**Robotic pool cleaner: product brief**

**Who it is for**
- Owners of private pools up to 12 m long, who want floor and walls cleaned without a separate suction line.
- Pool dealers buy it from us, sell it and repair it. They want few different spares, and worn running parts that come off with a cross-head screwdriver.

**What it must do**
- Scrub and vacuum floor and walls, in both directions of travel, and turn on the spot.
- Travel at 15 m/min or more on a flat floor.
- Draw 16 m³/h through its filters.
- Hold 1.5 kg of wet debris, emptied from above without turning the cleaner over.
- Keep its cable from winding up, however often it turns.
- Drain itself when lifted out by its handle. The handle takes 180 N, the cleaner still full of water.

**Limits**
- Mass: 12 kg dry; weight under water equal to 1 kg or less.
- Size on the shelf: 580 mm long, 460 mm wide, 330 mm high, without the cable.
- Power: 28 V DC, 160 W in normal work.

**What it connects to**
- Our present shore supply: 28 V DC, 180 W at most.
- Our 18 m floating cable: three cores, 12 mm outside.

**Environment**
- Chlorinated water to 5 m deep, sand, leaves, and sun on the deck.
- Live parts protected to IP68.

**Volume and supply**
- 30,000 a year.
- We assemble and tank-test in house. Our suppliers cover castings, machining, presswork, welding, plastics, rubber, foam, textiles, springs, coatings, electronics, cables and bought drives.

## Design

**What holds it to a wall**

On a wall, only the pump's jet presses the cleaner on. 16 m³/h is 4.44 l/s. Through about 15.7 cm² of grille slots it leaves at 2.83 m/s and pushes back with 4.44 × 2.83 = 12.6 N. I aim for 0.75 kg under water, or 7.4 N, so the rollers need a grip coefficient of 7.4 / 12.6 = 0.59. Foam rings on the rollers are there for that. At the 1 kg limit it would be 0.78, so buoyancy matters as much as pump power.

On the floor, jet and weight add up to 20 N, 10 N for each side.

**Pump in the middle, a filter at each end**

One large filter with the pump beside it would need fewer pieces. But moving the pump 86 mm off centre on a 340 mm wheelbase splits the 12.6 N into 9.5 N and 3.1 N, and the light end would be the first to lift off a wall. So the pump stands in the middle, with a filter before and behind it. Each lifts out under its own lid.

The space between the mesh panels is about 274 × 36 × 148 mm, or 1.46 l in each filter. The two must hold 1.5 kg of wet debris with room left for flow. A limp rubber sleeve on each inlet falls shut over the dirt when the pump stops.

The body is the same turned end for end. Lids, end covers, filters and rollers therefore fit front or rear, which halves the dealer's list for these pieces and gives each mould at least 60,000 shots a year.

**Two drives that steer**

One gear motor for both sides would save nearly 0.9 kg, but the cleaner would then have to steer by a handle set askew, and could not turn on the spot. I use two 25 W gear motors, each driving a toothed TPU track to its own front and rear roller halves. Run opposite ways, they turn the cleaner in place.

At 70 rpm, the 20-tooth pulley turns the 22-tooth roller gears at 64 rpm. On 94 mm rings that is 18.8 m/min. The track's treads run about 9 mm above a flat floor; the rollers do the gripping.

Traction needs 10 N × 47 mm = 0.47 N m at the rollers with a grip coefficient of 1. The motor's 3 N m leaves plenty for brush, seals and sand. The track can't pass all of it on: 3 N m at 29 mm is 103 N, against 30 to 40 N of tension, so a jammed track jumps a tooth.

The pulley runs in plain bearings in the chassis and the gear cover, so the motor shaft carries the torque and only part of the track's pull. Wet gears and guide rollers are acetal, with 0.5 mm of play and pool water as the lubricant.

**A brush that outruns the rollers**

The middle brush must slide on the floor to scrub. Its axis lies 118 mm below the pulley's. One gear pair that doubles the speed over that distance would need a 39 mm radius on the brush, whose axis stands only 30 mm above the floor. A compound gear in between solves it: 20 to 36 teeth, then 50 to 14. The brush turns at 139 rpm, and its 62 mm tips move at 27 m/min, 8 m/min faster than the cleaner.

**One dry box**

Sealing each motor separately would mean three cases and wet connectors between them. Instead, all three motors and the board share one glass-filled polypropylene box. The gear motors lie back to back with 68 mm between them, and the 57 mm pump motor hangs in that gap.

Three shafts leave through lip seals in brass housings. These are turned in one chucking, so that the outside and the bearing seat run true. Twelve screws, at most 62 mm apart, close the lid on an O-ring. At 5 m the water presses the lid on. An aluminium plate carries the pump motor's heat to the lid, which the pool cools.

The impeller's 55 mm pitch at 3,000 rpm gives 2.75 m/s over a 26.5 cm² ring, or 26 m³/h without slip. The target asks for 61 % of that. The gap at the blade tips is about 1 mm.

**A handle that also floats**

Foam low in the body would cut the weight but not keep the cleaner upright as it sinks. I put most of it in the handle. Each core is about 0.73 l at 60 kg/m³ and lifts 0.69 kg. The handle swings freely 64° to each side of upright, so its floats stand over the pivot on the floor and lean up the wall. Two sprung latches lock it only when folded.

For lifting, 90 N goes up each arm. At the inner end of the grip's neck, 137 mm inside the arm, that makes 12.3 N m. The neck's section modulus is 1.3 cm³, so the stress is about 9.5 MPa in ASA. Four screws take the load from bridge to chassis, 45 N each. Two rubber diaphragms in the floor open under the water's weight.

**How the pieces are made**

At this volume most pieces are moulded, with walls near 3 mm and 0.6° of draft. The chassis is ABS, and the outer shell ASA for the sun. Side slides form the chassis's wheel stubs, which stand across the mould's opening. Motor brackets and the heat plate are stamped. Axles, roller tubes and brush cores are cut from bar, pipe and an extruded profile, which need no mould. Motors, bearings, seals, screws and the slip ring are bought.

**Cable, assembly and repair**

A clamp on the box lid takes the cable's pull before it reaches the plug. Further out, a swivel with a ball bearing and a three-way slip ring lets the cable untwist.

The motor box is built and leak-tested first, then screwed into the chassis. Brush, filters, bridge and lids follow, then rollers, gears and tracks. The guide rollers go in late, because they stretch the track. Side panels close the drive; then come the handle and, last, the cable's swivel.

For repair, four screws free a side panel, and the tracks and rollers lie behind it. A new cable takes longer: both side panels, the gear covers, the guide rollers and both end covers must come off before the bridge, which covers the plug and the clamp's screws.

**Check against the brief**

- Shelf size: met, about 517 × 413 × 290 mm with the handle folded, within 580 × 460 × 330 mm.
- Dry mass, 12 kg: estimated at 10 kg; to be weighed.
- Weight under water, 1 kg: designed for 0.75 kg; to be tested, also at 5 m, where the foam is squeezed.
- Speed, 15 m/min: met at the motors' rated speed, 18.8 m/min.
- Cleaning in both directions: drives and brush reverse together; how well it scrubs is to be tested.
- Turning on the spot: the two drives allow it; to be tested, as the rollers must scrub sideways.
- Flow, 16 m³/h: to be tested, clean and with loaded filters.
- Walls: to be tested. Half the flow gives a quarter of the thrust, so a full filter ends climbing early. Even at a grip coefficient of 1, climbing needs 77 % of the flow; if loaded filters give less, they need more mesh.
- Debris, 1.5 kg: fits the 2.9 l at about 0.52 kg/l or more. Wet sand is denser, loose leaves may not be: to be tested, with deeper filters if they fall short. Emptying from above: met, through the lids.
- Power, 160 W in normal work: estimated at 28 V × 5.2 A = 146 W. The currents are to be measured; above 5.7 A the pump must run slower. With the pump at work and both drives at rated current it is 6.6 A, or 185 W, above the supply's 180 W. The controller must slow the pump then.
- IP68 at 5 m: to be tested on the motor box and swivel; the rest floods by design.
- Lifting, 180 N: the neck's 9.5 MPa is under a quarter of ASA's yield, about 40 MPa, which leaves room for its sharp corners; sockets, arms and pivots are to be load-tested.
- Draining and cable twist: to be tested in the tank.
- Cable: clamp and slip ring fit its 12 mm and three cores; the 7 mm inner sheath drawn at the swivel is to be confirmed.
- Repair: met for tracks (four cross-head screws a side), roller halves (two more each) and brush (four); the cable needs the bridge off.
- Cost: not costed.

Weak spots still open, to be mended before release:

- The springs are 304 stainless and the seal housings C360 brass. Chlorinated water will attack both; 316 wire and a brass that resists loss of zinc are the first changes to make.
- If the brush jams at the motor's 6 N m peak, the pinion's teeth see about 58 MPa, close to acetal's yield. The gear motors' built-in drivers must hold them to 3 N m, which halves that; this isn't in the model yet.

design.py (build123d, millimetres) builds the pieces and their assembly, and ends with product, the parts list, where each made piece names the folder of its shop programs. Its other words: bodies: what moves as one, the first standing still; joins: how the copies of a body hold; joints: a tree, each at 0 in the pose drawn; after: joints that move first; holds_by: the pair that keeps a setting, or hand, or load; stops: copies that meet at the end of a range; couples: gears, screws, belts and cables; rolls: how it runs on the floor; springs: their two ends; cables: drawn only; order: each copy with the way it comes from, and how far; show: about six seconds of the product at work; comes_out: pulls right out; along: threaded on before the wire is fixed; in_place: wound, tied or threaded where it sits; yearly: how many are made in a year; spec: the ratings, loads, sizes and flows of such a product; drives: what moves each axis; tools: tool points with their payload. Part 1 of 3:

FILE: design.py
"""Corded, tracked pool cleaner with two top-loading filters. x runs across, y along the travel (front at -y), z up."""
from functools import cache
from math import acos, atan2, copysign, cos, degrees, hypot, pi, radians, sin, sqrt, tan

from build123d import *


# ---------------------------------------------------------------- mouldings and screws
WALL, RIB, DRAFT = 3, 2.4, 0.6
SEAM = 0.5                                  # width of a joint line
LEDGE_GAP = 0.3                             # between chassis and shell, where water would pass the filters by
PLAY = 0.5                                  # on the diameter of a wet plain bearing
TIGHT = 0.08                                # on the diameter of a press fit
CEMENT_GAP = 0.1                            # on the diameter of a solvent joint
SLIP_FIT = 0.02                             # on the diameter of a seat for retaining compound
PILOT = {4.2: 3.1, 3.5: 2.6, 2.9: 2.2}      # thread-forming screws: cored hole,
CLEAR = {4.2: 4.6, 3.5: 3.9, 2.9: 3.2}      # clearance hole
BOSS = {4.2: 8.8, 3.5: 7.6, 2.9: 6.4}       # and boss

# ---------------------------------------------------------------- body
# Rows: height, half width, y of the nose, y of the corners.
BODY_ROWS = [(100, 159.5, 171.5, 162), (126, 159, 170.5, 154), (152, 158.5, 169, 144), (178, 157.5, 167, 133),
             (204, 153.5, 164, 118), (230, 142.5, 159, 99), (256, 123, 152, 81), (282, 96, 143, 66)]
SIDE_BOW, BODY_CORNER, CREASE = 1.5, 18, 10
BODY_TOP, DOME_ALONG, DOME_ACROSS, DOME_REACH = 254, 480, 900, 200
VALLEY_Z, VALLEY_SLOPE, VALLEY_RISE = 250, 7.3, 14
VALLEY_FLOOR = [(41, -43, 8), (77, -165, 0)]
VALLEY_BRIM = [(60, -20, 22), (130, -165, 0)]
BRIDGE_HALF, BRIDGE_FOOT = 47, 152
BRIDGE_EDGE = [(BRIDGE_HALF, 300), (BRIDGE_HALF, 240), (54, 230), (62, 200), (76, BRIDGE_FOOT), (83, 140), (83, 60)]      # (y, z)
LID_SEAM = [(62, 172, 25), (103, 192, 25), (140, 188), (175, 180), (175, 60)]                                          # (x, z)
SMILE = [(66, 139, 110), (160, 199), (175, 199), (175, 60)]                                                            # (x, z)
APRON, COVER_FOOT, SLANT_GAP = 3, 106, 2.6      # the seam widens where it crosses the hinge's axis
COVER_PAD_X, COVER_SCREWS = 159, [(88, 140), (91, 113)]      # (y, z), behind the side panels
CHEEK_X, CHEEK_TOP = 160.5, 233
CHEEK = [(27, CHEEK_TOP, 8), (90, 170), (90, 120)]
BRIDGE_SCREW = (41.5, 158)
TRAY_Z, LID_REST, LID_REST_Z = 226, (42, 53), 234

# Outlet cover
OUTLET_HALF, TAB_X, TAB_D, TAB_SEAT = 55, -57, 18, 244
TONGUE = [(31, BRIDGE_HALF), (22, 58)]
HOOK_AT, HOOK_HALF, HOOK_BARB, HOOK_ROOT = (50, 28), 5, 0.8, 247.5
GRILLE_R, GRILLE_TOP, GRILLE_FOOT = 29.5, 257, (55, 243.5)
GRILLE_SLOTS = [(26, 29.2, 6, 0), (19.5, 23.4, 6, 30), (7.5, 17, 6, 0)]      # from, to, count, turned by
RELIEF_X, RELIEF_Z, RELIEF_NECK, RELIEF_LEAN, RELIEF_TILT, RELIEF_LENGTH = 62, 251.9, 25, 32, 4, 39
CABLE_WAY = (35, 31)                                                    # from x, width; it passes the cable's plug and nut

# Lid hinge and latch
HINGE_Y, HINGE_Z, HINGE_PIN, KNUCKLE, LID_OPEN = -156, 181, 4, 4.5, 80
LEAF_HALF, LEAF_ARM, LEAF_Y, LEAF_TOP = 28, 4, (-153, -118), 212
LEAF_SCREW, FILTER_KEEPER_X = (19.5, -147), 38.5
LUG_X, LUG_STOP_Y, PIN_LENGTH = (28.4, 32.8, 40.4), -147.7, 16
BLOCK_Y, BLOCK_SCREW, BLOCK_BOSS = (-143, -127), (19, -134), 13
LID_SWEEP = [(73, 0), (73, 7.2), (64, 11.2), (57, 13), (30, 14.9), (0, 15.8)]      # (x, radius)
LATCH_Z, LATCH_HALF, LATCH_Y, LATCH_TRAVEL = 237, 32, (-94, -62.5), 4.5
CUP_HALF, CUP_Y, CUP_FLOOR = 26, (-87.5, -64), 226
BOLT_TOP, BOLT_NOSE = LATCH_Z - WALL - 0.3, -54.5
LATCH_SPRING_Z, LATCH_SPRING_Y = 226.5, (-112, -94)
LATCH_SPRING = dict(wire=0.6, outer=6.5, active_coils=8, free_length=24, fitted_length=LATCH_SPRING_Y[1] - LATCH_SPRING_Y[0])

# ---------------------------------------------------------------- handle
PIVOT_Z, ARM_DROOP, ARM_HALF = 210, 13.3, 14
HANDLE_UP, HANDLE_REST = 90 + ARM_DROOP, 3.75
HANDLE_RANGE = (-HANDLE_REST, 2 * HANDLE_UP + HANDLE_REST)      # at both ends the arms lie on the side panels
HANDLE_WALL, HANDLE_DRAFT = 2.4, 1
ARM_X, HANDLE_SEAM, HANDLE_X, FLOAT_X = 180, 193, 205, 68
FLOAT_NOSE, ARM_BEND, ARM_JOINT, ARM_BLEND, ARM_ROUND = 190, 205, 209, 26, 9      # along the arm
FLOAT_CORNERS = [(290, 2, 14), (302, -100, 22), (212, -106, 22)]                  # (y, z) from the pivot
CAP_SCREW, FLOAT_CORE_X, FLOAT_RIB_X = 165, (92.2, 202.5), 92
VENT_D, VENTS = 6, [(282, -90), (224, -92)]
GRIP_AT, GRIP_PAD, GRIP_SCREWS = (229, -1), (56, 20, 12), 10
GRIP_NECK, GRIP_END, GRIP_PLAY = (14.3, 3), 86, 0.25                              # the necks' half width and top
PIVOT_D, PIVOT_BORE, COLLAR_D = 17, 18, 23.5
SPLINE_X, SPLINE_CORE, SPLINE_RIB, PIVOT_SEAT = (173, 187.7), 11, 3.4, 190.2
INDEX_D, INDEX_X, INDEX_RIM_X, INDEX_FLANGE = 30, (147, 156), 145, (33, 2.2)
INDEX_TOOTH, INDEX_TOOTH_PLAY, INDEX_ROUND = (21, 2.5), 0.6, 0.5                  # degrees and depth; degrees a side; at root and tip
INDEX_PLAY, YOKE, YOKE_HALF, YOKE_SLEEVE = 0.15, 4.4, 28, 3
HANDLE_FREE = 64                                                                  # it floats so far to each side of upright
BUTTON_X, BUTTON_HALF, BUTTON_TRAVEL = (145.3, 156.3), 17.5, 3
YOKE_FOOT, STEM_D, POST_TOP = 186, 4, 174
BUTTON_SPRING = dict(wire=0.6, outer=6.5, active_coils=6, free_length=17, fitted_length=YOKE_FOOT - POST_TOP)

# ---------------------------------------------------------------- running gear
AXLE_Y, AXLE_Z, AXLE_HEX, AXLE_X = 170, 47, 8, (1.5, 192)
RING_D, RING_BORE, RING_X, RING_RIB = 94, 53, (95, 126), 2.5
MAT_D, MAT_BORE, MAT_SKIN, MAT_X, FINS = 95, 48.8, 2, (8.5, 152), 16      # the fins' tips stand proud of the rings, and bend on the floor
GUSSET_PITCH, GUSSET, PADDLES, SLIT = 14, 2.6, 3, (1, 13)
TUBE_D, TUBE_WALL, TUBE_END = 50, 2, 158.5
TRACK_X, BAND, TREAD = (162, 184), 3.5, (5, 4.2, 2.5)                           # a tread's width, height and chamfer
TRACK_TEETH, TRACK_TOOTH = 106, (5.2, 1.4, 3.8)                                 # root, tip, depth
MODULE, PULLEY_TEETH, END_TEETH, COMPOUND_TEETH = 2.5, 20, 22, 36
# As on a timing belt, the pitch line is the middle of the band, which lies on the tips of the wheels' teeth.
TRACK_PITCH = pi * (MODULE * (PULLEY_TEETH + 2) + BAND) / PULLEY_TEETH
END_MODULE = (END_TEETH * TRACK_PITCH / pi - BAND) / (END_TEETH + 2)
TRACK_STRETCH, TRACK_SEAT, GUIDE_PRESS = 0.015, 0.7, 3.2                        # the free loop lies so far within the gears and the guide rollers
FINE_MODULE, FINE_TEETH, PINION_TEETH = 1.5, 50, 14
TEETH_X, FLANGE_X, FINE_X, PINION_END = (161, 184.5), 186.5, (148.5, 161.5), 160.5
PULLEY_Z, PULLEY_HUB, PULLEY_HUB_X = 148, 16, (146, 191)
DRIVE_PIN_X, DRIVE_PIN_D, DRIVE_PIN_HEX, DRIVE_PIN_BORE = (128.5, 182), 15.4, 10.4, 5.5
COMPOUND_Z = PULLEY_Z - MODULE * (PULLEY_TEETH + COMPOUND_TEETH) / 2
BRUSH_Z = COMPOUND_Z - FINE_MODULE * (FINE_TEETH + PINION_TEETH) / 2
GUIDE_Y, GUIDE_Z, GUIDE_D, GUIDE_X = 66, 135.5, 52, 162.4
STUB_D, STUB_ROOT, STUB_END, STUB_BOSS_X = 26, 145, 187, 160
JOURNAL_D, JOURNAL_END, HUB_JOURNAL, HUB_D, HUB_X = 15, 196, 15.5, 62, (0.3, 22)
BRACKET_X, BRACKET_FOOT, BRACKET_SCREW, BRACKET_BOSS = (158, 187, 195), (52, 84), (62, 8), 40      # from the axle
BRACKET_SOLE, SEAT_TOE = 156.6, (82, 13)
HANGER_SCREW, HANGER_FOOT, HANGER_SEAT = (12, 110), 4.4, 121.2
HANGER_SOLE = [(18, -103), (18, -126), (7, -128), (2, -142)]                    # (x, y), clear of the fins
SIDE_FLOAT, FLOAT_PEG = ((147.5, 186), (50.5, 85.5), (23.5, 86)), 11
BRUSH_D, BRUSH_X, BRISTLE_ROWS, ROD_D, ROD_END = 62, (0.9, 130.6), 6, 6, 145
CORE_R, GROOVE_R, GROOVE_W = 13, (7.8, 10.6), (6, 2.6)
PRONGS, PRONG_R, PRONG_LENGTH = 3, (4, 6.3), 8
HOLDER_X, HOLDER_SCREW, HOLDER_SEAT, PINION_JOURNAL = (131, 147.6), (137, 28), 34, 13.5

# Side panel and splash strip
PANEL_X, PANEL_LOBE_X, PANEL_OUT, PANEL_LEAN, PANEL_ROUND, FENDER_END = 161, 187.2, 208, 4, 12, 117
PANEL = [(0, 196, 40), (92, 168, 28), (101, 109, 12), (123, 105, 13), (133, 82, 12), (205, 82, 35), (205, 12, 35), (150, 12, 40), (110, 26, 60)]
STRIP_HALF, STRIP_BACK, STRIP_Z = 156, -126, (100.3, 103)
STRIP_TOP = [(STRIP_BACK, STRIP_Z[1]), (-171, STRIP_Z[1], 50), (-191, 96), (-192, 94), (-198, 91)]      # (y, z)
STRIP_UNDER = [(-196.8, 88.6), (-190, 92), (-188.6, 94), (-170.6, STRIP_Z[0], 47), (STRIP_BACK, STRIP_Z[0])]
STRIP_SCREWS = [(x, -140) for x in (-90, 0, 90)]

# ---------------------------------------------------------------- chassis, filters
TUB_HALF, TUB_Z, TUB_CORNER = (147, 122.5), (20, 163), 10
LEDGE_RIBS, GUSSET_Y, SILL_X = (31, 62, 120), 141, 160.5
CHANNEL_HALF, CHANNEL_ROOF, CHANNEL_NOTCH = 38, 63, (17.5, 42.5)
INLET_AT, INLET, DRAIN_AT, DRAIN_D = (-50, -86), (125, 21), (82, -80), 75
INTERNAL_FLOAT, FLOAT_POSTS = (125, (41.6, 55.6), (23, 71.5)), (35, 118)      # half length, y, z
FILTER_HALF, FILTER_Z, FILTER_WALL, FILTER_RIM, FILTER_GAP = (141, 25), (40, 196), 4, 2.1, 0.5
FILTER_PANEL, PANEL_BAR, PANEL_WINDOWS, PANEL_GROOVE = 7, 2.6, (10, 2), (5.1, 9, 4.5)      # the groove: from, to, depth
FILTER_TABS, FILTER_TAB, FILTER_CLIP_X, FILTER_CLIP = (-112, -56, 0, 56, 112), (14, 3), 75, (24, 3, 14, 0.65)      # the clip: width, wall, ears, barb
FILTER_HEIGHT, FILTER_ROUND, MESH, MESH_INSET = FILTER_Z[1] - FILTER_Z[0], 7, 0.3, 6
VALVE_Z, VALVE_HEIGHT, RIDGE, BEAD, BAIL = 4.5, 48, 8, (0.8, 2), 22
FILTER_KEY_X, FILTER_KEY = 84, (18, 8)      # rib under the sole: half length, depth

# ---------------------------------------------------------------- sealed motor unit
BOX_HALF, BOX_Z, BOX_CORNER, BOX_FLANGE = (120, 42), (68, 172), 18, (127, 49)
BOX_LID_TOP, BOX_LID_RIB, BOX_EAR, CLIP_X, CLIP_CATCH = 175, 5, (135, 16), 50, 1.5
BOX_SCREWS = [(127, 31), (75, 50), (25, 50)]      # in each quarter
CORD = 3                                    # of the lid's O-ring
HOUSING_D, HOUSING_LENGTH, HOUSING_FLANGE, HOUSING_BORE, HOUSING_GROOVE = 28, 14.5, (33, 2.5), 22, (-5, -3, 25.7)
HOUSING_SEAT = HOUSING_BORE - 0.01          # 22 M7, for a 608 bearing or the gearbox's pilot
SEAL_D, HOUSING_SHOULDER, RING_LEAD_IN = 18, -7, (29.2, 1.8)
HOUSING_HOLE, HOUSING_FLOOR, PUMP_SEAT_Z, DRIVE_SEAT_X = 14, 0.5, 186, 125
PUMP_FACE, PUMP_D, PUMP_LENGTH, PUMP_BOLTS, PUMP_PILOT, PUMP_SHAFT = 169, 57, 68, 23.57, 38.1, 8      # NEMA 23 face
HEAT_PLATE, HEAT_PLATE_EYE, PUMP_BOSS_TOP, PUMP_LEADS = (98, 35, 5), 42, 185, -16      # the plate's half length, half width and corner
DRIVE_FACE, DRIVE_SHAFT, DRIVE_FLATS, DRIVE_END = 104, 10, 8, 142.5
GEARBOX, GEARBOX_BOLTS, DRIVE_MOTOR = (30, -46, 18, 26), (23, -36, 10), (42, 44, -24)      # from the output shaft
GEARBOX_PILOT = (21.9, 12)
FOOT_Z, FOOT_SCREWS, FOOT_HOLE, PLATE = 99, ((64, 74), 28.5), 4.2, 1.5
BRACKET_HALF, BRACKET_TOE, BRACKET_TOP, BRACKET_EYE, GEARBOX_HOLE = 34, 58.5, PULLEY_Z + 17, 22.2, 4.5
BOARD_AT, BOARD_HALF, BOARD_HOLES, BOARD_ROUND, BOARD_THICK = (0, 0, 80), (57, 32), (52, 27), 3, 1.6
BOARD_PLUGS = {"supply": (-18, 26.5), "pump phases": (-22, -26.5), "pump Hall": (3, -26.5), "right drive": (38, 27), "left drive": (-38, 27)}
IMPELLER_Z, IMPELLER_D, IMPELLER_HUB, BLADES, BLADE_PITCH, BLADE_SPAN = (201, 220), 60, 15, 3, 55, 84
SHROUD_Z, SHROUD_LEG, SHROUD_SEAT = (199, 225.5), (33, 30), 185
SOCKET_X, SOCKET_SEAT, SOCKET_TOP, SOCKET_BORE, SOCKET_HOLE, SOCKET_NUT = -58, 180, 197, 17, HOUSING_D + 0.1, (34, 7)
SOCKET_D, SOCKET_PITCH, NUT_Z, NUT_THREAD = 24, 2, (186, 201), 12      # M24 x 2
SOCKET_TAIL = (-6.5, -17)
POLE_R, POLE_ANGLES = 3.8, (0, 135, 225)    # signal, plus, minus: unevenly spaced, so that the plug goes in one way only
PLUG_TOP, CLAMP_X, CLAMP_SCREW, CLAMP_Z = BOX_LID_TOP + 14, 116, 13, 192
CABLE_D, LEAD_D, SLEEVE_D, CLAMP_BITE, GROMMET_SQUEEZE = 12, 6, 7, 0.9, 1.8

# Cable swivel, lying beside the robot
SWIVEL_AT, SWIVEL_WAY = (-474, 143, 19), (-0.98, -0.19, 0)
SWIVEL_D, SWIVEL_LENGTH, SWIVEL_CAP, SPINDLE_D = 35, 95, (38, 18), 15
SWIVEL_BORE, SWIVEL_EYE, SWIVEL_DRAFT = 29.4, 7.5, 0.5
SWIVEL_BEARING, SWIVEL_SHOULDER, SWIVEL_SEAL = (28, 7), 83, 24            # 6902
SLIP_RING, SLIP_RING_Z, SPINDLE_END = (22, 34, 8), 68, 121
ROTOR_LUGS = (7.5, 1.5, 2.5)                                              # reach, half width, height
BUSH, BUSH_BORE, FERRULE = (6.5, 11.2, 12), 10.4, (6.4, 9.8, 8)           # bore, outside, length


# ---------------------------------------------------------------- features
# Along "X" a sketch is in (y, z), along "Y" in (x, z), along "Z" in (x, y). Draft narrows a feature from start to end.
CUT, KEEP = Mode.SUBTRACT, Mode.INTERSECT
SKETCH_PLANES = {"X": (Plane.YZ, 1), "Y": (Plane.XZ, -1), "Z": (Plane.XY, 1)}


def outline(corners, inset=0):
    """A face through corners (u, v) or (u, v, radius), moved in by inset."""
    if sum(a[0] * b[1] - b[0] * a[1] for a, b in zip(corners, corners[1:] + corners[:1])) < 0:
        corners = corners[::-1]
    points, arcs = [Vector(*c[:2]) for c in corners], []
    for k, corner in enumerate(corners):
        before, after = (points[k] - points[k - 1]).normalized(), (points[(k + 1) % len(points)] - points[k]).normalized()
        turn = atan2(before.cross(after).Z, before.dot(after))
        inward = Vector(-before.Y - after.Y, before.X + after.X).normalized()
        at = points[k] + inward * (inset / cos(turn / 2))
        radius = max(corner[2] - copysign(1, turn) * inset, 0.6) if corner[2:] and corner[2] else 0
        reach, bulge = radius * abs(tan(turn / 2)), copysign(radius / cos(turn / 2) - radius, turn)
        arcs.append((at - before * reach, at + inward * bulge, at + after * reach))
    edges = []
    for arc, following in zip(arcs, arcs[1:] + arcs[:1]):
        if (arc[2] - arc[0]).length > 1e-6:
            edges.append(Edge.make_three_point_arc(*arc))
        if (following[0] - arc[2]).length > 1e-6:
            edges.append(Edge.make_line(arc[2], following[0]))
    return Face(Wire(edges))


def rect(u0, u1, v0, v1, radius=0, inset=0):
    return outline([(u0, v0, radius), (u1, v0, radius), (u1, v1, radius), (u0, v1, radius)], inset)


def centred(half_u, half_v, radius=0, inset=0):
    return rect(-half_u, half_u, -half_v, half_v, radius, inset)


def disc(d, at=(0, 0)):
    return Face(Wire.make_circle(d / 2)).moved(Pos(*at))


def hexagon(flats):
    return outline([polar(flats / sqrt(3), 60 * k) for k in range(6)])


def two_flats(d, flats):
    return (disc(d) & centred(flats / 2, d)).faces()[0]


def both_sides(half):
    """The corners of a symmetric outline from those of its right half."""
    return half + [(-c[0], *c[1:]) for c in half[::-1] if c[0]]


def pair(u, v):
    return [(u, v), (-u, v)]


def four(u, v):
    return pair(u, v) + pair(u, -v)


def polar(radius, angle):
    return radius * cos(radians(angle)), radius * sin(radians(angle))


def laid(solid, axis, start, end):
    plane, sign = SKETCH_PLANES[axis]
    return (solid if (end - start) * sign > 0 else solid.mirror(Plane.XY)).moved(plane.offset(start * sign).location)


def prism(axis, start, end, face, draft=0):
    rise = Vector(0, 0, abs(end - start))
    return laid(Solid.extrude_taper(face, rise, draft) if draft else Solid.extrude(face, rise), axis, start, end)


def pad(axis, start, end, *faces, draft=DRAFT, mode=Mode.ADD):
    """Extrudes the faces."""
    add([prism(axis, start, end, face, draft) for face in faces], mode=mode)


def pocket(axis, start, end, *faces, draft=DRAFT):
    pad(axis, start, end, *faces, draft=draft, mode=CUT)


def bosses(axis, start, end, d, places=((0, 0),), draft=DRAFT, mode=Mode.ADD):
    length = abs(end - start)
    one = Solid.make_cone(d / 2, d / 2 - length * tan(radians(draft)), length) if draft else Solid.make_cylinder(d / 2, length)
    add([laid(one.moved(Pos(*at)), axis, start, end) for at in places], mode=mode)


def holes(axis, start, end, d, places=((0, 0),), draft=0):
    bosses(axis, start, end, d, places, draft, CUT)


def lead_in(axis, start, end, mouth, bore, places=((0, 0),)):
    add([laid(Solid.make_cone(mouth / 2, bore / 2, abs(end - start)).moved(Pos(*at)), axis, start, end) for at in places], mode=CUT)


def pilots(axis, start, end, screw, places=((0, 0),), brittle=False):
    """Cored holes for thread-forming screws, with their lead-in."""
    r, depth = (0.85 * screw if brittle else PILOT[screw]) / 2, abs(end - start)
    one = revolved([(0, 0), (r + 0.5, 0), (r + 0.05, 0.6), (r + 0.05 - depth * tan(radians(DRAFT)), depth), (0, depth)])
    add([laid(one.moved(Pos(*at)), axis, start, end) for at in places], mode=CUT)


def revolved(corners):
    return Solid.revolve(outline(corners).moved(Plane.XZ.location), 360, Axis.Z)


def turned(corners, axis="Z", places=((0, 0),), mode=Mode.ADD):
    """Revolves a section of (radius, place along the axis)."""
    add([laid(revolved(corners).moved(Pos(*at)), axis, 0, 1) for at in places], mode=mode)


def wall_section(inner, outer, root, tip, draft=DRAFT):
    """Section of a round wall with draft on both faces, for turned()."""
    lean = abs(tip - root) * tan(radians(draft))
    return [(inner, root), (outer, root), (outer - lean, tip), (inner + lean, tip)]


def gear(module, count, backlash, gap_on_top, inset):
    """Outline of an involute spur gear, 20 degrees, with a tooth or a gap toward +y."""
    pitch = module * count / 2
    base, root, tip = pitch * cos(radians(20)), pitch - 1.25 * module - inset, pitch + module - inset
    involute = lambda r: sqrt(max((r / base) ** 2 - 1, 0)) - acos(min(base / r, 1))
    half = lambda r: degrees((pi * module - backlash - 4 * inset) / (4 * pitch) + involute(pitch) - involute(r))
    radial, edges = root + inset < base, []
    for k in range(count):
        middle = 90 + 360 * (k + 0.5 * gap_on_top) / count
        at = lambda r, side: polar(r, middle + side * half(r))
        flank = [base if radial else root, pitch, tip]
        edges += [Edge.make_line(at(root, -1), at(base, -1))] * radial + [Edge.make_three_point_arc(*(at(r, -1) for r in flank))]
        edges += [Edge.make_line(at(tip, -1), at(tip, 1)), Edge.make_three_point_arc(*(at(r, 1) for r in flank[::-1]))]
        edges += [Edge.make_line(at(base, 1), at(root, 1))] * radial + [Edge.make_line(at(root, 1), polar(root, middle + 360 / count - half(root)))]
    return Wire(edges)


def teeth(start, end, module, count, gap_on_top=False):
    """A gear along z, with draft and with backlash for sand."""
    lean = abs(end - start) * tan(radians(DRAFT))
    add(Solid.make_loft([gear(module, count, 0.12 * module, gap_on_top, inset).moved(Pos(0, 0, z)) for z, inset in ((start, 0), (end, lean))], ruled=True), clean=False)


def seated(at, head):
    """Where a screw or an axial part stands: its z runs along head."""
    return Plane(at, z_dir=head).location


# ---------------------------------------------------------------- the body's skin, from which lids, end covers, bridge and outlet cover are cut
def body_plan(z, half_width, nose, corner):
    with BuildSketch(Plane.XY.offset(z)) as plan:
        with BuildLine():
            side = half_width - SIDE_BOW
            for s in (-1, 1):
                ThreePointArc((-side, s * corner), (0, s * nose), (side, s * corner))
                ThreePointArc((s * side, -corner), (s * half_width, 0), (s * side, corner))
        make_face()
        fillet(plan.vertices(), BODY_CORNER)
    return plan.sketch


@cache
def body_walls(inset=0, proud=0):
    """proud: the apron, which stands before the nose and dies away in the corners."""
    plans = []
    for k, row in enumerate(BODY_ROWS):
        below, above = BODY_ROWS[max(k - 1, 0)], BODY_ROWS[min(k + 1, len(BODY_ROWS) - 1)]
        width, nose, corner = (row[i] - inset * hypot(1, (above[i] - below[i]) / (above[0] - below[0])) for i in (1, 2, 3))
        plans.append(body_plan(row[0], width - 2 * proud, nose + proud, corner + 2 * proud))
    with BuildPart() as walls:
        loft(plans)
    return walls.part


def dome_section(x, inset):
    top = BODY_TOP - inset - x * x / (2 * DOME_ACROSS)
    with BuildSketch(Plane.YZ.offset(x)) as section:
        with BuildLine():
            ends = [(y, top - y * y / (2 * DOME_ALONG)) for y in (-DOME_REACH, 0, DOME_REACH)]
            ThreePointArc(*ends)
            Polyline(ends[0], (-DOME_REACH, 0), (DOME_REACH, 0), ends[2])
        make_face()
    return section.sketch


def valley_plane(inset=0):
    return Plane((0, 0, VALLEY_Z - inset), x_dir=(1, 0, 0), z_dir=(0, -sin(radians(VALLEY_SLOPE)), cos(radians(VALLEY_SLOPE))))


def valley_height(y):
    return VALLEY_Z + y * tan(radians(VALLEY_SLOPE))


@cache
def skin(inset=0):
    with BuildPart() as body:
        add(body_walls(inset))
        loft([dome_section(x, inset) for x in (-DOME_REACH, 0, DOME_REACH)], mode=KEEP)
        fillet(body.faces().sort_by(Axis.Z)[-1].edges(), CREASE - inset)
        floor, brim = (outline(both_sides(corners), -inset / 5).outer_wire() for corners in (VALLEY_FLOOR, VALLEY_BRIM))
        valley = Solid.make_loft([floor.moved(valley_plane(inset).location), brim.moved(valley_plane(inset - VALLEY_RISE).location)], ruled=True)
        add([valley, valley.mirror(Plane.XZ)], mode=CUT)
    return body.part


def bridge_zone(inset):
    return prism("X", -250, 250, outline(both_sides(BRIDGE_EDGE), inset))


def below_seam(inset):
    return prism("Y", -BRIDGE_EDGE[2][0], -210, outline(both_sides(LID_SEAM), inset), DRAFT)


def outlet_outline(inset):
    """Plan of the outlet cover, with both tongues and the screw's tab."""
    half = [(OUTLET_HALF, BRIDGE_HALF), *TONGUE]
    tab = [(-OUTLET_HALF, TAB_D / 2), (TAB_X - TAB_D / 2, TAB_D / 2, TAB_D / 2), (TAB_X - TAB_D / 2, -TAB_D / 2, TAB_D / 2), (-OUTLET_HALF, -TAB_D / 2)]
    upper = both_sides(half)
    return outline(upper + tab + [(-x, -y) for x, y in upper], inset)


@cache
def lid_zone():
    with BuildPart() as zone:
        pad("Z", COVER_FOOT, 290, rect(-190, 190, -210, 0), draft=0)
        add([bridge_zone(0), below_seam(-SEAM)], mode=CUT)
        pocket("Z", COVER_FOOT, 290, outline(both_sides([(TONGUE[0][0] + 9, -BRIDGE_HALF + 11), (TONGUE[1][0], -TONGUE[1][1])])), draft=0)
    return zone.part


def latch_window():
    return rect(-CUP_HALF - 0.7, CUP_HALF + 0.7, CUP_Y[0] - LATCH_TRAVEL, CUP_Y[1], 4)


def make_lid():
    with BuildPart() as webs:
        pad("Z", valley_height(LEAF_SCREW[1]) - 2.2, LEAF_TOP + 1, *(rect(x - 0.9, x + 0.9, -170, y - 3) for x, y in pair(*LEAF_SCREW)))
        add(skin(WALL / 2), mode=KEEP)
    with BuildPart() as lid:
        add(skin())
        add(lid_zone(), mode=KEEP)
        add(skin(WALL), mode=CUT)
        # level seat for the sliding latch
        front, back = LATCH_Y[0] - LATCH_TRAVEL - 4, LATCH_Y[1] + WALL
        pad("X", -LATCH_HALF - WALL, LATCH_HALF + WALL,
            outline([(front, LATCH_Z - WALL), (back, LATCH_Z - WALL), (back, valley_height(back) - 1), (front, valley_height(front) - 1)]), draft=0)
        pocket("Z", LATCH_Z, LATCH_Z + 10, rect(-LATCH_HALF, LATCH_HALF, LATCH_Y[0] - LATCH_TRAVEL, LATCH_Y[1], 6, -0.4), draft=-2)
        pocket("Z", LATCH_Z - WALL, LATCH_Z, latch_window(), draft=0)
        # under it: the spring's seat, two rests, two ribs that keep the filter on its inlet, and the hinge's bosses and rests
        y = LATCH_SPRING_Y[0]
        seat = both_sides([(6, y - RIB), (6, y + 5), (3.9, y + 5), (3.9, y)])
        pad("Z", valley_height(y) - 1.5, LATCH_SPRING_Z - 4, outline(seat))
        pad("Z", valley_height(-LID_REST[1]) - 1.5, LID_REST_Z, *(rect(x - 1.2, x + 1.2, y - 3, y + 3) for x, y in pair(LID_REST[0], -LID_REST[1])))
        for (x, y), half, foot in (((FILTER_KEEPER_X, INLET_AT[1]), 6, FILTER_Z[1] + BAIL + 0.4), ((LEAF_HALF - LEAF_ARM / 2, LEAF_Y[1] - 4), 4, LEAF_TOP)):
            pad("Z", valley_height(y) - 1.8, foot, *(around(at, 1, half) for at in pair(x, y)))
        bosses("Z", valley_height(LEAF_SCREW[1]) - 1.8, LEAF_TOP, BOSS[3.5], pair(*LEAF_SCREW))
        add(webs.part)
        pilots("Z", LEAF_TOP, valley_height(LEAF_SCREW[1]) - 4, 3.5, pair(*LEAF_SCREW))
    return lid.part


@cache
def cover_form(inset=0):
    """The lower walls with the apron, whose upper edge is the smile."""
    with BuildPart() as apron:
        add(body_walls(inset, APRON))
        smile = outline(both_sides(SMILE), inset).moved(Plane.XZ.offset(200).location)
        add(Solid.extrude(smile.moved(Pos(0, 0, -12)), (0, 90, 36)), mode=KEEP)
    with BuildPart() as form:
        add(body_walls(inset))
        add(apron.part)
    return form.part


@cache
def cover_zone():
    slant = [(x + SLANT_GAP, z - k * SEAM / 2, radius) for k, (x, z, radius) in enumerate(LID_SEAM[:2])]
    with BuildPart() as zone:
        pad("Y", -BRIDGE_EDGE[2][0], -210, outline(both_sides(slant + LID_SEAM[2:-1] + [(LID_SEAM[-1][0], COVER_FOOT - 1.3)])))
        add(bridge_zone(0), mode=CUT)
    return zone.part


def cover_screws():
    return [(-y, z) for y, z in COVER_SCREWS]


def lid_sweep():
    """Room for the lid's lower edge, which swings in behind the end cover."""
    return laid(revolved([(r, x) for x, r in both_sides(LID_SWEEP)]).moved(Pos(HINGE_Y, HINGE_Z)), "X", 0, 1)


def make_end_cover():
    with BuildPart() as cover:
        add(cover_form())
        add(cover_zone(), mode=KEEP)
        add(cover_form(WALL), mode=CUT)
        add(lid_sweep(), mode=CUT)
        for s in (1, -1):
            bosses("X", s * (COVER_PAD_X - 2.2), s * COVER_PAD_X, BOSS[3.5], cover_screws(), draft=0)
            holes("X", s * 150, s * 165, CLEAR[3.5], cover_screws())
    return cover.part


def cheeks(inset=0):
    with BuildPart() as both:
        pad("X", -170, 170, outline(both_sides(CHEEK), inset), draft=0)
        pad("Z", BRIDGE_FOOT - 10, 250, centred(CHEEK_X - inset, 120), draft=DRAFT * bool(inset), mode=KEEP)
        if not inset:
            fillet([e for e in both.edges() if abs(e.center().X) > CHEEK_X - 1 and e.center().Z > 180], 2.5)
    return both.part


def button_window(s):
    return rect(s * BUTTON_X[0], s * BUTTON_X[1], -BUTTON_HALF, BUTTON_HALF, 2, -0.2)


def sector(radius, start, end):
    edge = Edge.make_three_point_arc(*(polar(radius, a) for a in (start, (start + end) / 2, end)))
    return Face(Wire([Edge.make_line((0, 0), edge @ 0), edge, Edge.make_line(edge @ 1, (0, 0))]))


@cache
def bridge_room():
    with BuildPart() as zone:
        add(bridge_zone(SEAM))
        pad("Z", BRIDGE_FOOT, 290, centred(190, 120), draft=0, mode=KEEP)
    return zone.part


def tray_outlines(out):
    return centred(OUTLET_HALF, TONGUE[1][1] + 2, 0, -out), rect(TAB_X - TAB_D / 2, -30, -TAB_D / 2, TAB_D / 2, TAB_D / 2, -out)


def hooks():
    return [(HOOK_AT[0], s * HOOK_AT[1]) for s in (1, -1)]


def cable_way(out=0):
    start, width = CABLE_WAY
    return rect(start, RELIEF_X + width / 2, -width / 2, width / 2, width / 2, -out)


def make_bridge():
    tray_half = BRIDGE_HALF - SEAM
    with BuildPart() as tray:
        pad("Z", 260, TRAY_Z, *tray_outlines(SEAM + WALL))
        loft([dome_section(x, WALL / 2) for x in (-DOME_REACH, 0, DOME_REACH)], mode=KEEP)
        pad("Z", 200, 270, centred(100, tray_half), draft=0, mode=KEEP)
    with BuildPart() as bridge:
        add(skin())
        add(cheeks())
        add(bridge_room(), mode=KEEP)
        add(skin(WALL), mode=CUT)
        add(cheeks(WALL), mode=CUT)
        # sunken tray under the outlet cover
        add(tray.part)
        pocket("Z", 260, TRAY_Z + WALL, *tray_outlines(0.1))
        bosses("Z", TRAY_Z + 1, TAB_SEAT, BOSS[3.5], [(TAB_X, 0)])
        pilots("Z", TAB_SEAT, TRAY_Z + WALL, 3.5, [(TAB_X, 0)])
        holes("Z", TRAY_Z, TRAY_Z + WALL, IMPELLER_D + 1)
        pocket("Z", TRAY_Z, TRAY_Z + WALL, *(rect(x - RIB - 2 * HOOK_BARB, x, y - HOOK_HALF - SEAM, y + HOOK_HALF + SEAM) for x, y in hooks()), draft=0)
        for x, y in four(*LID_REST):
            pad("Z", TRAY_Z, LID_REST_Z, rect(x - 2, x + 2, copysign(tray_half - 4, y), y + copysign(3, y)))
        # cable entry; with the outlet cover off it is open toward the tray
        holes("Z", 215, 260, RELIEF_NECK, [(RELIEF_X, 0)])
        pocket("Z", 215, RELIEF_Z - WALL - 0.8, cable_way())
        for s in (1, -1):
            # collar of the handle's pivot
            bosses("X", s * (CHEEK_X - 1), s * (ARM_X - SEAM), COLLAR_D, [(0, PIVOT_Z)])
            holes("X", s * ARM_X, s * (CHEEK_X - 6), PIVOT_BORE, [(0, PIVOT_Z)], draft=DRAFT)
            pocket("Z", CHEEK_TOP - WALL - 1, 245, button_window(s), draft=0)
            holes("X", s * 150, s * 165, CLEAR[4.2], pair(*BRIDGE_SCREW))
            holes("X", s * 165, s * 150, PULLEY_HUB + 10, [(0, PULLEY_Z)])
    return bridge.part


def tongues(inset=0):
    """The two ramps over the lid latches' bolts."""
    with BuildPart() as ramps:
        pad("X", -40, 40, outline(both_sides([(26, 253.5), (TONGUE[1][1] + 4, 245), (TONGUE[1][1] + 4, 220)]), inset), draft=0)
        pad("Y", -70, 70, outline(both_sides([(16, 256), (38, 238), (38, 215)]), inset), draft=0, mode=KEEP)
    return ramps.part


def grille_mound(inset=0):
    foot, top = GRILLE_FOOT[0] - inset / 4, GRILLE_TOP - inset
    return [(0, 238), (foot, 238), (foot, GRILLE_FOOT[1] - inset), (GRILLE_R + 2 - inset / 4, top, 8 - inset), (0, top)]


def grille_slots():
    slots = []
    for inner, outer, count, turn in GRILLE_SLOTS:
        ring = Face(Wire.make_circle(outer), [Wire.make_circle(inner)])
        slots += ring.cut(*(rect(0, 40, -1.2, 1.2).rotate(Axis.Z, turn + 360 * k / count) for k in range(count))).faces()
    return slots


def make_outlet_cover():
    with BuildPart() as cover:
        add(skin())
        pad("Z", 230, 270, centred(75, 65), draft=0, mode=KEEP)
        add(tongues())
        turned(grille_mound())
        pad("Z", 231, 270, outlet_outline(SEAM), draft=0, mode=KEEP)
        add(skin(WALL), mode=CUT)
        add(tongues(WALL), mode=CUT)
        turned(grille_mound(WALL), mode=CUT)
        # duct down to the impeller, keepers for both latches and the screw's post
        bosses("Z", GRILLE_TOP - WALL + 0.5, TRAY_Z + WALL, 2 * (GRILLE_R + WALL) + 0.6, draft=1)
        holes("Z", TRAY_Z + WALL, GRILLE_TOP - WALL, 2 * GRILLE_R + 1.6, draft=1.2)
        for s in (1, -1):
            edge = TONGUE[1][1] - SEAM - 0.4
            pad("Z", 244.5, LATCH_Z - WALL, rect(-19, 19, s * edge, s * (edge - RIB)))
        bosses("Z", 250.5, TAB_SEAT, 12, [(TAB_X, 0)])
        # two hooks under the tray hold the far side against the pump's pressure
        for x, y in hooks():
            back, catch = x - RIB, TRAY_Z - 0.1
            hook = [(back - 0.1, HOOK_ROOT + 2.5), (x + HOOK_BARB, HOOK_ROOT + 2.5), (x + HOOK_BARB, HOOK_ROOT), (x, HOOK_ROOT), (x, catch), (x + HOOK_BARB, catch),
                    (x + HOOK_BARB, catch - 1), (x - 0.6, catch - 4), (back + 0.3, catch - 4)]
            add(prism("Y", y - 10, y + 10, outline(hook)) & prism("Z", HOOK_ROOT + 3, catch - 5, around((x, y), 6, HOOK_HALF), DRAFT))
        holes("Z", 260, TAB_SEAT + 2.5, 7.8, [(TAB_X, 0)], draft=DRAFT)
        holes("Z", TAB_SEAT, 260, CLEAR[3.5], [(TAB_X, 0)])
        pocket("Z", GRILLE_TOP - WALL, GRILLE_TOP, *grille_slots(), draft=0)
        holes("Z", 240, 260, RELIEF_NECK, [(RELIEF_X, 0)])
    return cover.part


def leaf_profile():
    """(y, z) of the hinge leaf's arms."""
    return [(LEAF_Y[1], LEAF_TOP), (LEAF_Y[0], LEAF_TOP), (HINGE_Y - KNUCKLE, HINGE_Z + KNUCKLE, KNUCKLE),
            (HINGE_Y - KNUCKLE, HINGE_Z - KNUCKLE, KNUCKLE), (HINGE_Y + KNUCKLE, HINGE_Z - KNUCKLE, 3), (LEAF_Y[1], LEAF_TOP - WALL - 2)]


def make_lid_hinge():
    """Leaf under the lid's nose."""
    with BuildPart() as leaf:
        pad("X", -LEAF_HALF, LEAF_HALF, outline(leaf_profile()), draft=0)
        pocket("Z", HINGE_Z - 6, LEAF_TOP - WALL, rect(-LEAF_HALF + LEAF_ARM - 0.4, LEAF_HALF - LEAF_ARM + 0.4, -175, LEAF_Y[1] + 5))
        holes("X", -LEAF_HALF, LEAF_HALF, HINGE_PIN + 0.25, [(HINGE_Y, HINGE_Z)])
        holes("Z", LEAF_TOP - WALL, LEAF_TOP, CLEAR[3.5], pair(*LEAF_SCREW))
    return leaf.part


def lug_profile():
    """(y, z) of a hinge lug; the lid's edge ends its swing on the post."""
    top, low, foot = HINGE_Z + KNUCKLE, HINGE_Z - KNUCKLE, TUB_Z[1]
    return [(HINGE_Y - KNUCKLE, top, KNUCKLE), (HINGE_Y - KNUCKLE, low, KNUCKLE), (LUG_STOP_Y, low), (LUG_STOP_Y + 0.15, foot),
            (BLOCK_Y[1], foot), (BLOCK_Y[1], foot + WALL), (-142, top, 4)]


def make_hinge_block():
    """The hinge's fixed half. Its pins are pressed in on the bench; then it is slid into its fence on the chassis's ledge and screwed from below."""
    foot, (inner, outer, end) = TUB_Z[1], LUG_X
    with BuildPart() as block:
        pad("X", -outer, outer, outline(lug_profile()), draft=0)
        pocket("Z", HINGE_Z + KNUCKLE, foot + WALL, rect(-inner - 0.1, inner + 0.1, -175, -120))
        pocket("Z", foot + WALL, foot, rect(-inner + 0.1, inner - 0.1, -175, BLOCK_Y[0]), draft=0)
        bosses("Z", foot + 1, foot + BLOCK_BOSS, BOSS[3.5], pair(*BLOCK_SCREW))
        pilots("Z", foot, foot + BLOCK_BOSS - 2, 3.5, pair(*BLOCK_SCREW))
        for s in (1, -1):
            bosses("X", s * outer, s * end, 2 * KNUCKLE - 0.2, [(HINGE_Y, HINGE_Z)])
            lead_in("X", s * end, s * (end - 0.6), HINGE_PIN + 0.6, HINGE_PIN - 0.05, [(HINGE_Y, HINGE_Z)])
        holes("X", -end, end, HINGE_PIN - 0.05, [(HINGE_Y, HINGE_Z)])
    return block.part


def cup_outline(inset=0):
    return rect(-CUP_HALF, CUP_HALF, *CUP_Y, 4.5, inset)


def make_lid_latch():
    """Finger cup; it slides toward the nose."""
    with BuildPart() as latch:
        pad("Z", LATCH_Z, LATCH_Z + 6, rect(-LATCH_HALF, LATCH_HALF, *LATCH_Y, 6), draft=3)
        pocket("X", -40, 40, outline([(LATCH_Y[0] - 1, LATCH_Z + 1.5), (LATCH_Y[1] + 1, LATCH_Z + 4), (LATCH_Y[1] + 1, 250), (LATCH_Y[0] - 1, 250)]), draft=0)
        pad("Z", LATCH_Z, CUP_FLOOR, cup_outline())
        pocket("Z", LATCH_Z + 6, CUP_FLOOR + 2, cup_outline(1.2), draft=5)
        # barbs that hold the bolt
        under = BOLT_TOP - WALL - 0.05
        for s in (1, -1):
            pad("Y", CUP_Y[0] + 6, CUP_Y[1] - 6, outline([(s * (CUP_HALF - 1), under), (s * (CUP_HALF + 0.6), under), (s * (CUP_HALF - 1), under - 4.4)]), draft=0)
    return latch.part


def make_latch_bolt():
    """Frame round the finger cup, under the lid."""
    under = BOLT_TOP - WALL
    with BuildPart() as bolt:
        pad("Z", under, BOLT_TOP, rect(-LATCH_HALF + 1, LATCH_HALF - 1, LATCH_Y[0], LATCH_Y[1] + 2, 3), draft=0)
        pad("X", -12, 12, outline([(LATCH_Y[1], under), (BOLT_NOSE - 2.6, under), (BOLT_NOSE, BOLT_TOP - 0.6), (BOLT_NOSE, BOLT_TOP), (LATCH_Y[1], BOLT_TOP)]), draft=0)
        pocket("Z", under, BOLT_TOP, cup_outline(-0.02), draft=0)
        pad("Z", under, LATCH_SPRING_Z - 4, rect(-5, 5, LATCH_SPRING_Y[1], LATCH_SPRING_Y[1] + WALL))
        bosses("Y", LATCH_SPRING_Y[1] + 1, LATCH_SPRING_Y[1] - 8, 4, [(0, LATCH_SPRING_Z)], draft=2)
    return bolt.part


# ---------------------------------------------------------------- handle: built about its pivot, folded
# It has no setting askew, as the two drives steer
def on_arm(along, across=0):
    a = radians(-ARM_DROOP)
    return along * cos(a) - across * sin(a), along * sin(a) + across * cos(a)


def handle_outline(inset=0):
    return outline([(*on_arm(-ARM_HALF, ARM_HALF), ARM_HALF), (*on_arm(ARM_BEND, ARM_HALF), 8), *FLOAT_CORNERS,
                    (*on_arm(ARM_JOINT, -ARM_HALF), 6), (*on_arm(-ARM_HALF, -ARM_HALF), ARM_HALF)], inset)


@cache
def handle_form(inset=0):
    with BuildPart() as form:
        pad("X", HANDLE_SEAM, FLOAT_X + inset, handle_outline(inset), draft=HANDLE_DRAFT)
        eye = outline([(ARM_X, -40), (ARM_X, FLOAT_NOSE, ARM_BLEND), (0, FLOAT_NOSE + ARM_X * tan(radians(HANDLE_DRAFT))), (0, -40)], -inset)
        eye = prism("Z", -40, 40, eye).rotate(Axis.X, -ARM_DROOP)
        add(eye, mode=CUT)
        fillet([e for e in form.edges(Select.NEW) if e.center().X > FLOAT_X + inset + 1 and e.geom_type != GeomType.LINE
                or e.geom_type == GeomType.LINE and e.length > 40], ARM_ROUND - inset)
        fillet(form.faces().sort_by(Axis.X)[0].edges(), 4 - inset)
    return form.part


def grip_screws():
    return [on_arm(GRIP_AT[0] + s * GRIP_SCREWS, GRIP_AT[1] - 1) for s in (1, -1)]


def grip_neck(out=0):
    """Section of the grip's necks, which go on as spigots into the floats."""
    half, top = GRIP_NECK
    return outline(both_sides([(half, -GRIP_PAD[2]), (half - 0.3, top)]), -out)


def on_grip(face):
    return face.rotate(Axis.Z, -ARM_DROOP).moved(Pos(*on_arm(*GRIP_AT)))


def spline(play=0):
    """Five ribs round a core; the sixth is left out, so that the handle goes on one way only."""
    ribs = [rect(0, PIVOT_D, -SPLINE_RIB / 2 - play, SPLINE_RIB / 2 + play).rotate(Axis.Z, 90 + 60 * k) for k in range(1, 6)]
    return (disc(SPLINE_CORE + 2 * play).fuse(*ribs).clean() & disc(PIVOT_D - 0.4 + 2 * play)).faces()[0]


def make_handle_right():
    socket = GRIP_PLAY + HANDLE_WALL
    with BuildPart() as ribs:
        for z in (GRIP_NECK[1] + socket - HANDLE_WALL / 2, HANDLE_WALL / 2 - socket - GRIP_PAD[2]):
            pad("X", FLOAT_X + 1, FLOAT_RIB_X, on_grip(rect(-50, 100, z - HANDLE_WALL / 2 + 0.1, z + HANDLE_WALL / 2 - 0.1)))
        add(handle_form(HANDLE_WALL / 2), mode=KEEP)
    with BuildPart() as shell:
        add(handle_form())
        bosses("X", ARM_X + 8, ARM_X, COLLAR_D + 0.2)
        add(handle_form(HANDLE_WALL), mode=CUT)
        # the grip's socket, on two ribs that take its bending moment to the float's walls
        add(ribs.part)
        pad("X", FLOAT_X + 1, GRIP_END + HANDLE_WALL, on_grip(grip_neck(socket)))
        pocket("X", FLOAT_X, GRIP_END, on_grip(grip_neck(GRIP_PLAY)))
        holes("X", GRIP_END, GRIP_END + HANDLE_WALL, CLEAR[4.2], grip_screws())
        # socket for the index wheel, the screws' bosses, and vents that flood the shell round its core
        bosses("X", ARM_X + 1, PIVOT_SEAT, PIVOT_D + 3.6)
        pocket("X", ARM_X, SPLINE_X[1], spline(0.12).rotate(Axis.Z, -HANDLE_UP))
        holes("X", SPLINE_X[1], PIVOT_SEAT, CLEAR[4.2])
        bosses("X", ARM_X + 1.5, HANDLE_SEAM, BOSS[3.5], [on_arm(CAP_SCREW)])
        pilots("X", HANDLE_SEAM, ARM_X + 2.5, 3.5, [on_arm(CAP_SCREW)])
        holes("X", FLOAT_X, FLOAT_X + HANDLE_WALL, VENT_D, VENTS)
    return shell.part


def make_handle_left():
    with BuildPart() as shell:
        mirror(make_handle_right(), about=Plane.YZ)
    return shell.part


def make_handle_cap_right():
    lip = HANDLE_WALL + 0.3
    with BuildPart() as cap:
        pad("X", HANDLE_SEAM + SEAM, HANDLE_X, handle_outline(), draft=HANDLE_DRAFT)
        fillet(cap.faces().sort_by(Axis.X)[-1].edges(), 5)
        pad("X", HANDLE_SEAM + SEAM, HANDLE_SEAM - 2, handle_outline(lip))
        pocket("X", HANDLE_SEAM - 2, HANDLE_X - HANDLE_WALL, handle_outline(lip + 1.3))
        for at, foot, screw, d in (((0, 0), PIVOT_SEAT, 4.2, 9), (on_arm(CAP_SCREW), HANDLE_SEAM, 3.5, 7.8)):
            bosses("X", HANDLE_X - 1, foot, d + 4, [at])
            holes("X", HANDLE_X, foot + 2.5, d, [at], draft=DRAFT)
            holes("X", foot, foot + 2.5, CLEAR[screw], [at])
    return cap.part


def make_handle_cap_left():
    with BuildPart() as cap:
        mirror(make_handle_cap_right(), about=Plane.YZ)
    return cap.part


def make_handle_float_right():
    """Closed-cell core of each float, 60 kg/m3, sized so that the robot weighs 0.75 kg under water. It lies between the cap and the shell's ribs."""
    section = outline([(*on_arm(ARM_BEND, ARM_HALF), 8), *FLOAT_CORNERS, (*on_arm(ARM_JOINT, -ARM_HALF), 8)], 3.5)
    middle, half = sum(FLOAT_CORE_X) / 2, (FLOAT_CORE_X[1] - FLOAT_CORE_X[0]) / 2
    with BuildPart() as core:
        for s in (1, -1):
            pad("X", middle, middle + s * half, section, draft=HANDLE_DRAFT)
    return core.part


def make_handle_float_left():
    with BuildPart() as core:
        mirror(make_handle_float_right(), about=Plane.YZ)
    return core.part


def make_grip():
    half, width, height = GRIP_PAD
    with BuildPart() as grip:
        pad("Z", -height, height, centred(half, width, 9), draft=1)
        fillet(grip.faces().sort_by(Axis.Z)[-1].edges(), 7)
        pad("X", -GRIP_END, GRIP_END, grip_neck(), draft=0)
        chamfer([e for e in grip.edges() if abs(e.center().X) > GRIP_END - 0.1 and e.center().Z > -height + 0.1], 0.6)
        # hollow from below, with cross ribs and four screw bosses
        with BuildPart(mode=CUT) as room:
            pad("Z", -height, height - WALL, centred(half, width, 9, WALL), draft=1)
            fillet(room.faces().sort_by(Axis.Z)[-1].edges(), 7 - WALL)
            pocket("Z", height, -height, *(rect(x - 1.2, x + 1.2, -25, 25) for x in (-30, 0, 30)))
        for s in (1, -1):
            pocket("Z", -height, 0, rect(s * half, s * (GRIP_END - 15), -GRIP_SCREWS - 1, GRIP_SCREWS + 1))
            pocket("Z", -height, -5, rect(s * (GRIP_END - 13), s * (GRIP_END - WALL), -GRIP_SCREWS - 1, GRIP_SCREWS + 1))
            pocket("Z", -5, 0, rect(s * (GRIP_END - 12.8), s * (GRIP_END - WALL - 0.2), -GRIP_SCREWS + 4, GRIP_SCREWS - 4))
            pilots("X", s * GRIP_END, s * (GRIP_END - 12.5), 4.2, pair(GRIP_SCREWS, -1))
    return grip.part


def index_gap(half, play=0):
    """A stretch of the index wheel's rim, half degrees to each side of -y, with radial flanks."""
    return sector(INDEX_D, -90 - half, -90 + half) - disc(INDEX_D - 2 * (INDEX_TOOTH[1] - play))

def make_index_wheel():
    """The handle's journal, built with the arm along y. The latch's tooth stands in a notch when the handle is folded, and else in the long recess,
    whose ends stop the falling handle."""
    half, (flange, thick) = INDEX_TOOTH[0] / 2 + INDEX_TOOTH_PLAY, INDEX_FLANGE
    with BuildSketch() as rim:
        add(disc(INDEX_D - 0.1))
        add([index_gap(HANDLE_FREE + half), *(index_gap(half).rotate(Axis.Z, s * HANDLE_UP) for s in (1, -1))], mode=CUT)
        fillet([v for v in rim.vertices() if abs(v.Y) > 0.1], INDEX_ROUND)
    with BuildPart() as wheel:
        bosses("Z", INDEX_RIM_X, INDEX_X[0], INDEX_D, draft=1)
        pad("Z", *INDEX_X, rim.face(), draft=0.8)
        bosses("Z", INDEX_RIM_X, INDEX_RIM_X - thick, flange, draft=0)
        bosses("Z", INDEX_X[1], SPLINE_X[0], PIVOT_D + 0.05)
        pad("Z", *SPLINE_X, spline(0.1))
        pilots("Z", SPLINE_X[1], SPLINE_X[1] - 12.5, 4.2, brittle=True)
        holes("Z", INDEX_RIM_X - thick, INDEX_X[1] - WALL, INDEX_D - 11, draft=DRAFT)
        holes("Z", INDEX_X[1] - WALL, SPLINE_X[0] - WALL, PIVOT_D - 2 * WALL - 1, draft=DRAFT)
    return wheel.part


def button_peg():
    """Length of the two pegs in the button's spring, which meet at the end of its travel."""
    return (YOKE_FOOT - POST_TOP - BUTTON_TRAVEL) / 2


def make_handle_latch():
    """Grey button in the bridge's shoulder. Its yoke's sleeve carries the tooth, and bears on the index wheel's rim."""
    x, top, tooth_half = sum(INDEX_X) / 2, CHEEK_TOP + 0.6, (INDEX_X[1] - INDEX_X[0]) / 2 - 0.3
    faces, eye = (x - YOKE / 2, x + YOKE / 2), INDEX_D / 2 + INDEX_PLAY
    shield = [(BUTTON_HALF, top - 2), (BUTTON_HALF, top - 4.5), (YOKE_HALF, PIVOT_Z + 6, 8), (YOKE_HALF, PIVOT_Z - 8, 8), (18, YOKE_FOOT, 6)]
    slot = lambda out: rect(-eye, eye, PIVOT_Z - eye, PIVOT_Z + eye + BUTTON_TRAVEL + 0.3, eye, -out)
    with BuildSketch() as toothed:
        add(slot(0))
        add(index_gap(INDEX_TOOTH[0] / 2, 0.05).moved(Pos(0, PIVOT_Z)), mode=CUT)
        fillet(toothed.vertices().sort_by(Axis.Y)[:4], INDEX_ROUND)
    with BuildPart() as latch:
        pad("Z", top - 3.6, top, rect(*BUTTON_X, -BUTTON_HALF, BUTTON_HALF, 2), draft=0)
        pad("X", *faces, outline(both_sides(shield)), draft=0)
        for end in (INDEX_RIM_X + 0.3, x + tooth_half):
            pad("X", x, end, slot(YOKE_SLEEVE))
        for s in (1, -1):
            pocket("X", x, x + s * tooth_half, toothed.face(), draft=-DRAFT)
        pocket("X", x - tooth_half, INDEX_RIM_X, slot(0.05), draft=0)
        bosses("X", faces[1], CHEEK_X - WALL - 1, 4, pair(YOKE_HALF - 7, PIVOT_Z))      # slide on the bridge's wall
        bosses("Z", YOKE_FOOT + 1, YOKE_FOOT - button_peg(), STEM_D, [(x, 0)], draft=0)
    return latch.part


# ---------------------------------------------------------------- side panel and strip
def panel_face(z, inset=0):
    """x of the panel's leaning outer face at that height."""
    return PANEL_OUT - inset - z * tan(radians(PANEL_LEAN))


@cache
def panel_form(inset=0):
    with BuildPart() as form:
        pad("X", PANEL_X, PANEL_OUT + 2, outline(both_sides(PANEL), inset))
        pad("Y", -220, 220, outline([(150, 0), *((panel_face(z, inset), z) for z in (0, 200)), (150, 200)]), draft=0, mode=KEEP)
        fillet(form.faces().sort_by(Axis.X)[-1].edges(), PANEL_ROUND - inset)
    return form.part


def panel_opening():
    """(y, z) of the fender, the only part of the rim that reaches in to the body."""
    return both_sides([(FENDER_END, 210), (FENDER_END, 90)])


def panel_screws():
    return pair(GUIDE_Y, GUIDE_Z), pair(AXLE_Y - BRACKET_BOSS, AXLE_Z)


def make_side_panel():
    upper, lower = panel_screws()
    with BuildPart() as below:
        pad("X", PANEL_X - 1, PANEL_LOBE_X, rect(-220, 220, 0, 205), draft=0)
        pocket("X", PANEL_LOBE_X, PANEL_X - 1, outline(panel_opening()), draft=1)
    with BuildPart() as panel:
        add(panel_form())
        add(panel_form(WALL), mode=CUT)
        add(below.part, mode=CUT)
        # hollow posts for the four screws
        cover = STUB_END + 2.5
        turned([(0, STUB_BOSS_X), (7, STUB_BOSS_X), (7.4, cover), (9.4, cover), (9.8, panel_face(GUIDE_Z) - 1.5), (0, panel_face(GUIDE_Z) - 1.5)], "X", upper)
        turned([(0, STUB_BOSS_X + WALL), (4.6, STUB_BOSS_X + WALL), (5, cover + 2), (5.8, cover + 3), (6.3, 210), (0, 210)], "X", upper, CUT)
        bosses("X", panel_face(AXLE_Z) - 1.5, BRACKET_X[2], 14.4, lower, draft=1.5)
        holes("X", PANEL_OUT, BRACKET_X[2] + WALL, 9.6, lower, draft=1.5)
        holes("X", STUB_BOSS_X, PANEL_OUT, CLEAR[4.2], upper + lower)
    return panel.part


def make_strip():
    """Splash strip over a roller; it is screwed to three posts of the chassis."""
    with BuildPart() as strip:
        pad("X", -STRIP_HALF, STRIP_HALF, outline(STRIP_TOP + STRIP_UNDER), draft=0)
        holes("Z", STRIP_Z[0], STRIP_Z[1], CLEAR[3.5], STRIP_SCREWS)
    return strip.part


# ---------------------------------------------------------------- track and wheels: a wheel's own z is the distance from the robot's middle plane
def track_wheels():
    """The arcs of the free loop's pitch line: (y, z, radius, 1 inside the loop or -1 outside), in the order in which the track passes them."""
    pulley, end = (count * TRACK_PITCH * (1 - TRACK_STRETCH) / (2 * pi) for count in (PULLEY_TEETH, END_TEETH))
    guide = GUIDE_D / 2 + TREAD[1] + BAND / 2 - GUIDE_PRESS
    return [(0, PULLEY_Z - TRACK_SEAT, pulley, 1), (-GUIDE_Y, GUIDE_Z, guide, -1), (TRACK_SEAT - AXLE_Y, AXLE_Z, end, 1),
            (AXLE_Y - TRACK_SEAT, AXLE_Z, end, 1), (GUIDE_Y, GUIDE_Z, guide, -1)]


def track_line(out=0):
    """Arcs and runs of the track, out mm outside its pitch line, from the top of the pulley round to it again."""
    wheels, normals, edges = track_wheels(), [], []
    for a, b in zip(wheels, wheels[1:] + wheels[:1]):
        dy, dz = b[0] - a[0], b[1] - a[1]
        normals.append(degrees(atan2(dz, dy) - acos((a[2] * a[3] - b[2] * b[3]) / hypot(dy, dz))))
    at = lambda w, angle: Vector(w[0], w[1]) + Vector(*polar(w[2] * w[3] + out, angle))
    for wheel, following, start, end in zip(wheels + wheels[:1], wheels[1:] + wheels[:1] + [None], [90] + normals, normals + [90]):
        swing = (end - start) * wheel[3] % 360 * wheel[3]
        edges.append(Edge.make_three_point_arc(*(at(wheel, start + swing * k / 2) for k in range(3))))
        if following:
            edges.append(Edge.make_line(at(wheel, end), at(following, end)))
    return edges


def track_teeth():
    """Evenly spaced places on the pitch line; local y points into the loop."""
    edges, places = track_line(), []
    pitch = sum(e.length for e in edges) / TRACK_TEETH
    for k in range(TRACK_TEETH):
        s, i = (k + 0.5) * pitch, 0
        while s > edges[i].length:
            s, i = s - edges[i].length, i + 1
        t = s / edges[i].length
        places.append(Location(edges[i] @ t, degrees(atan2((edges[i] % t).Y, (edges[i] % t).X))))
    return places


def roller_phase():
    """The turn that sets a gap of the front end gears on a tooth of the track."""
    nose = min(track_teeth(), key=lambda place: place.position.X).position
    return (degrees(atan2(nose.Y - AXLE_Z, nose.X + AXLE_Y)) - 90) % (360 / END_TEETH)


def make_track():
    """Drawn free: 106 teeth on 960 mm. The guide rollers stretch it to 974 mm and so to the wheels' pitch, with 30 to 40 N; under water a track
    grips with 15 N at most, and a jammed one jumps a tooth."""
    (root, tip, deep), (wide, high, bevel), width = TRACK_TOOTH, TREAD, TRACK_X[1] - TRACK_X[0]
    face, top = BAND / 2, BAND / 2 + high
    with BuildPart() as tread:
        pad("Z", 0, width, outline(both_sides([(wide / 2, 0.8 - face), (wide / 2 - 0.8, -top)])), draft=0)
        chamfer(tread.edges().group_by(Axis.Z)[-1].sort_by(Axis.Y)[0], bevel)
    with BuildPart() as track:
        with BuildSketch():
            add(Face(Wire(track_line(face))))
            add(Face(Wire(track_line(-face))), mode=CUT)
            tooth = outline(both_sides([(root / 2, face - 0.8), (root / 2, face), (tip / 2, face + deep)]))
            add([tooth.moved(place) for place in track_teeth()])
        extrude(amount=width)
        add([tread.part.moved(place) for place in track_teeth()[::2]])
    return track.part
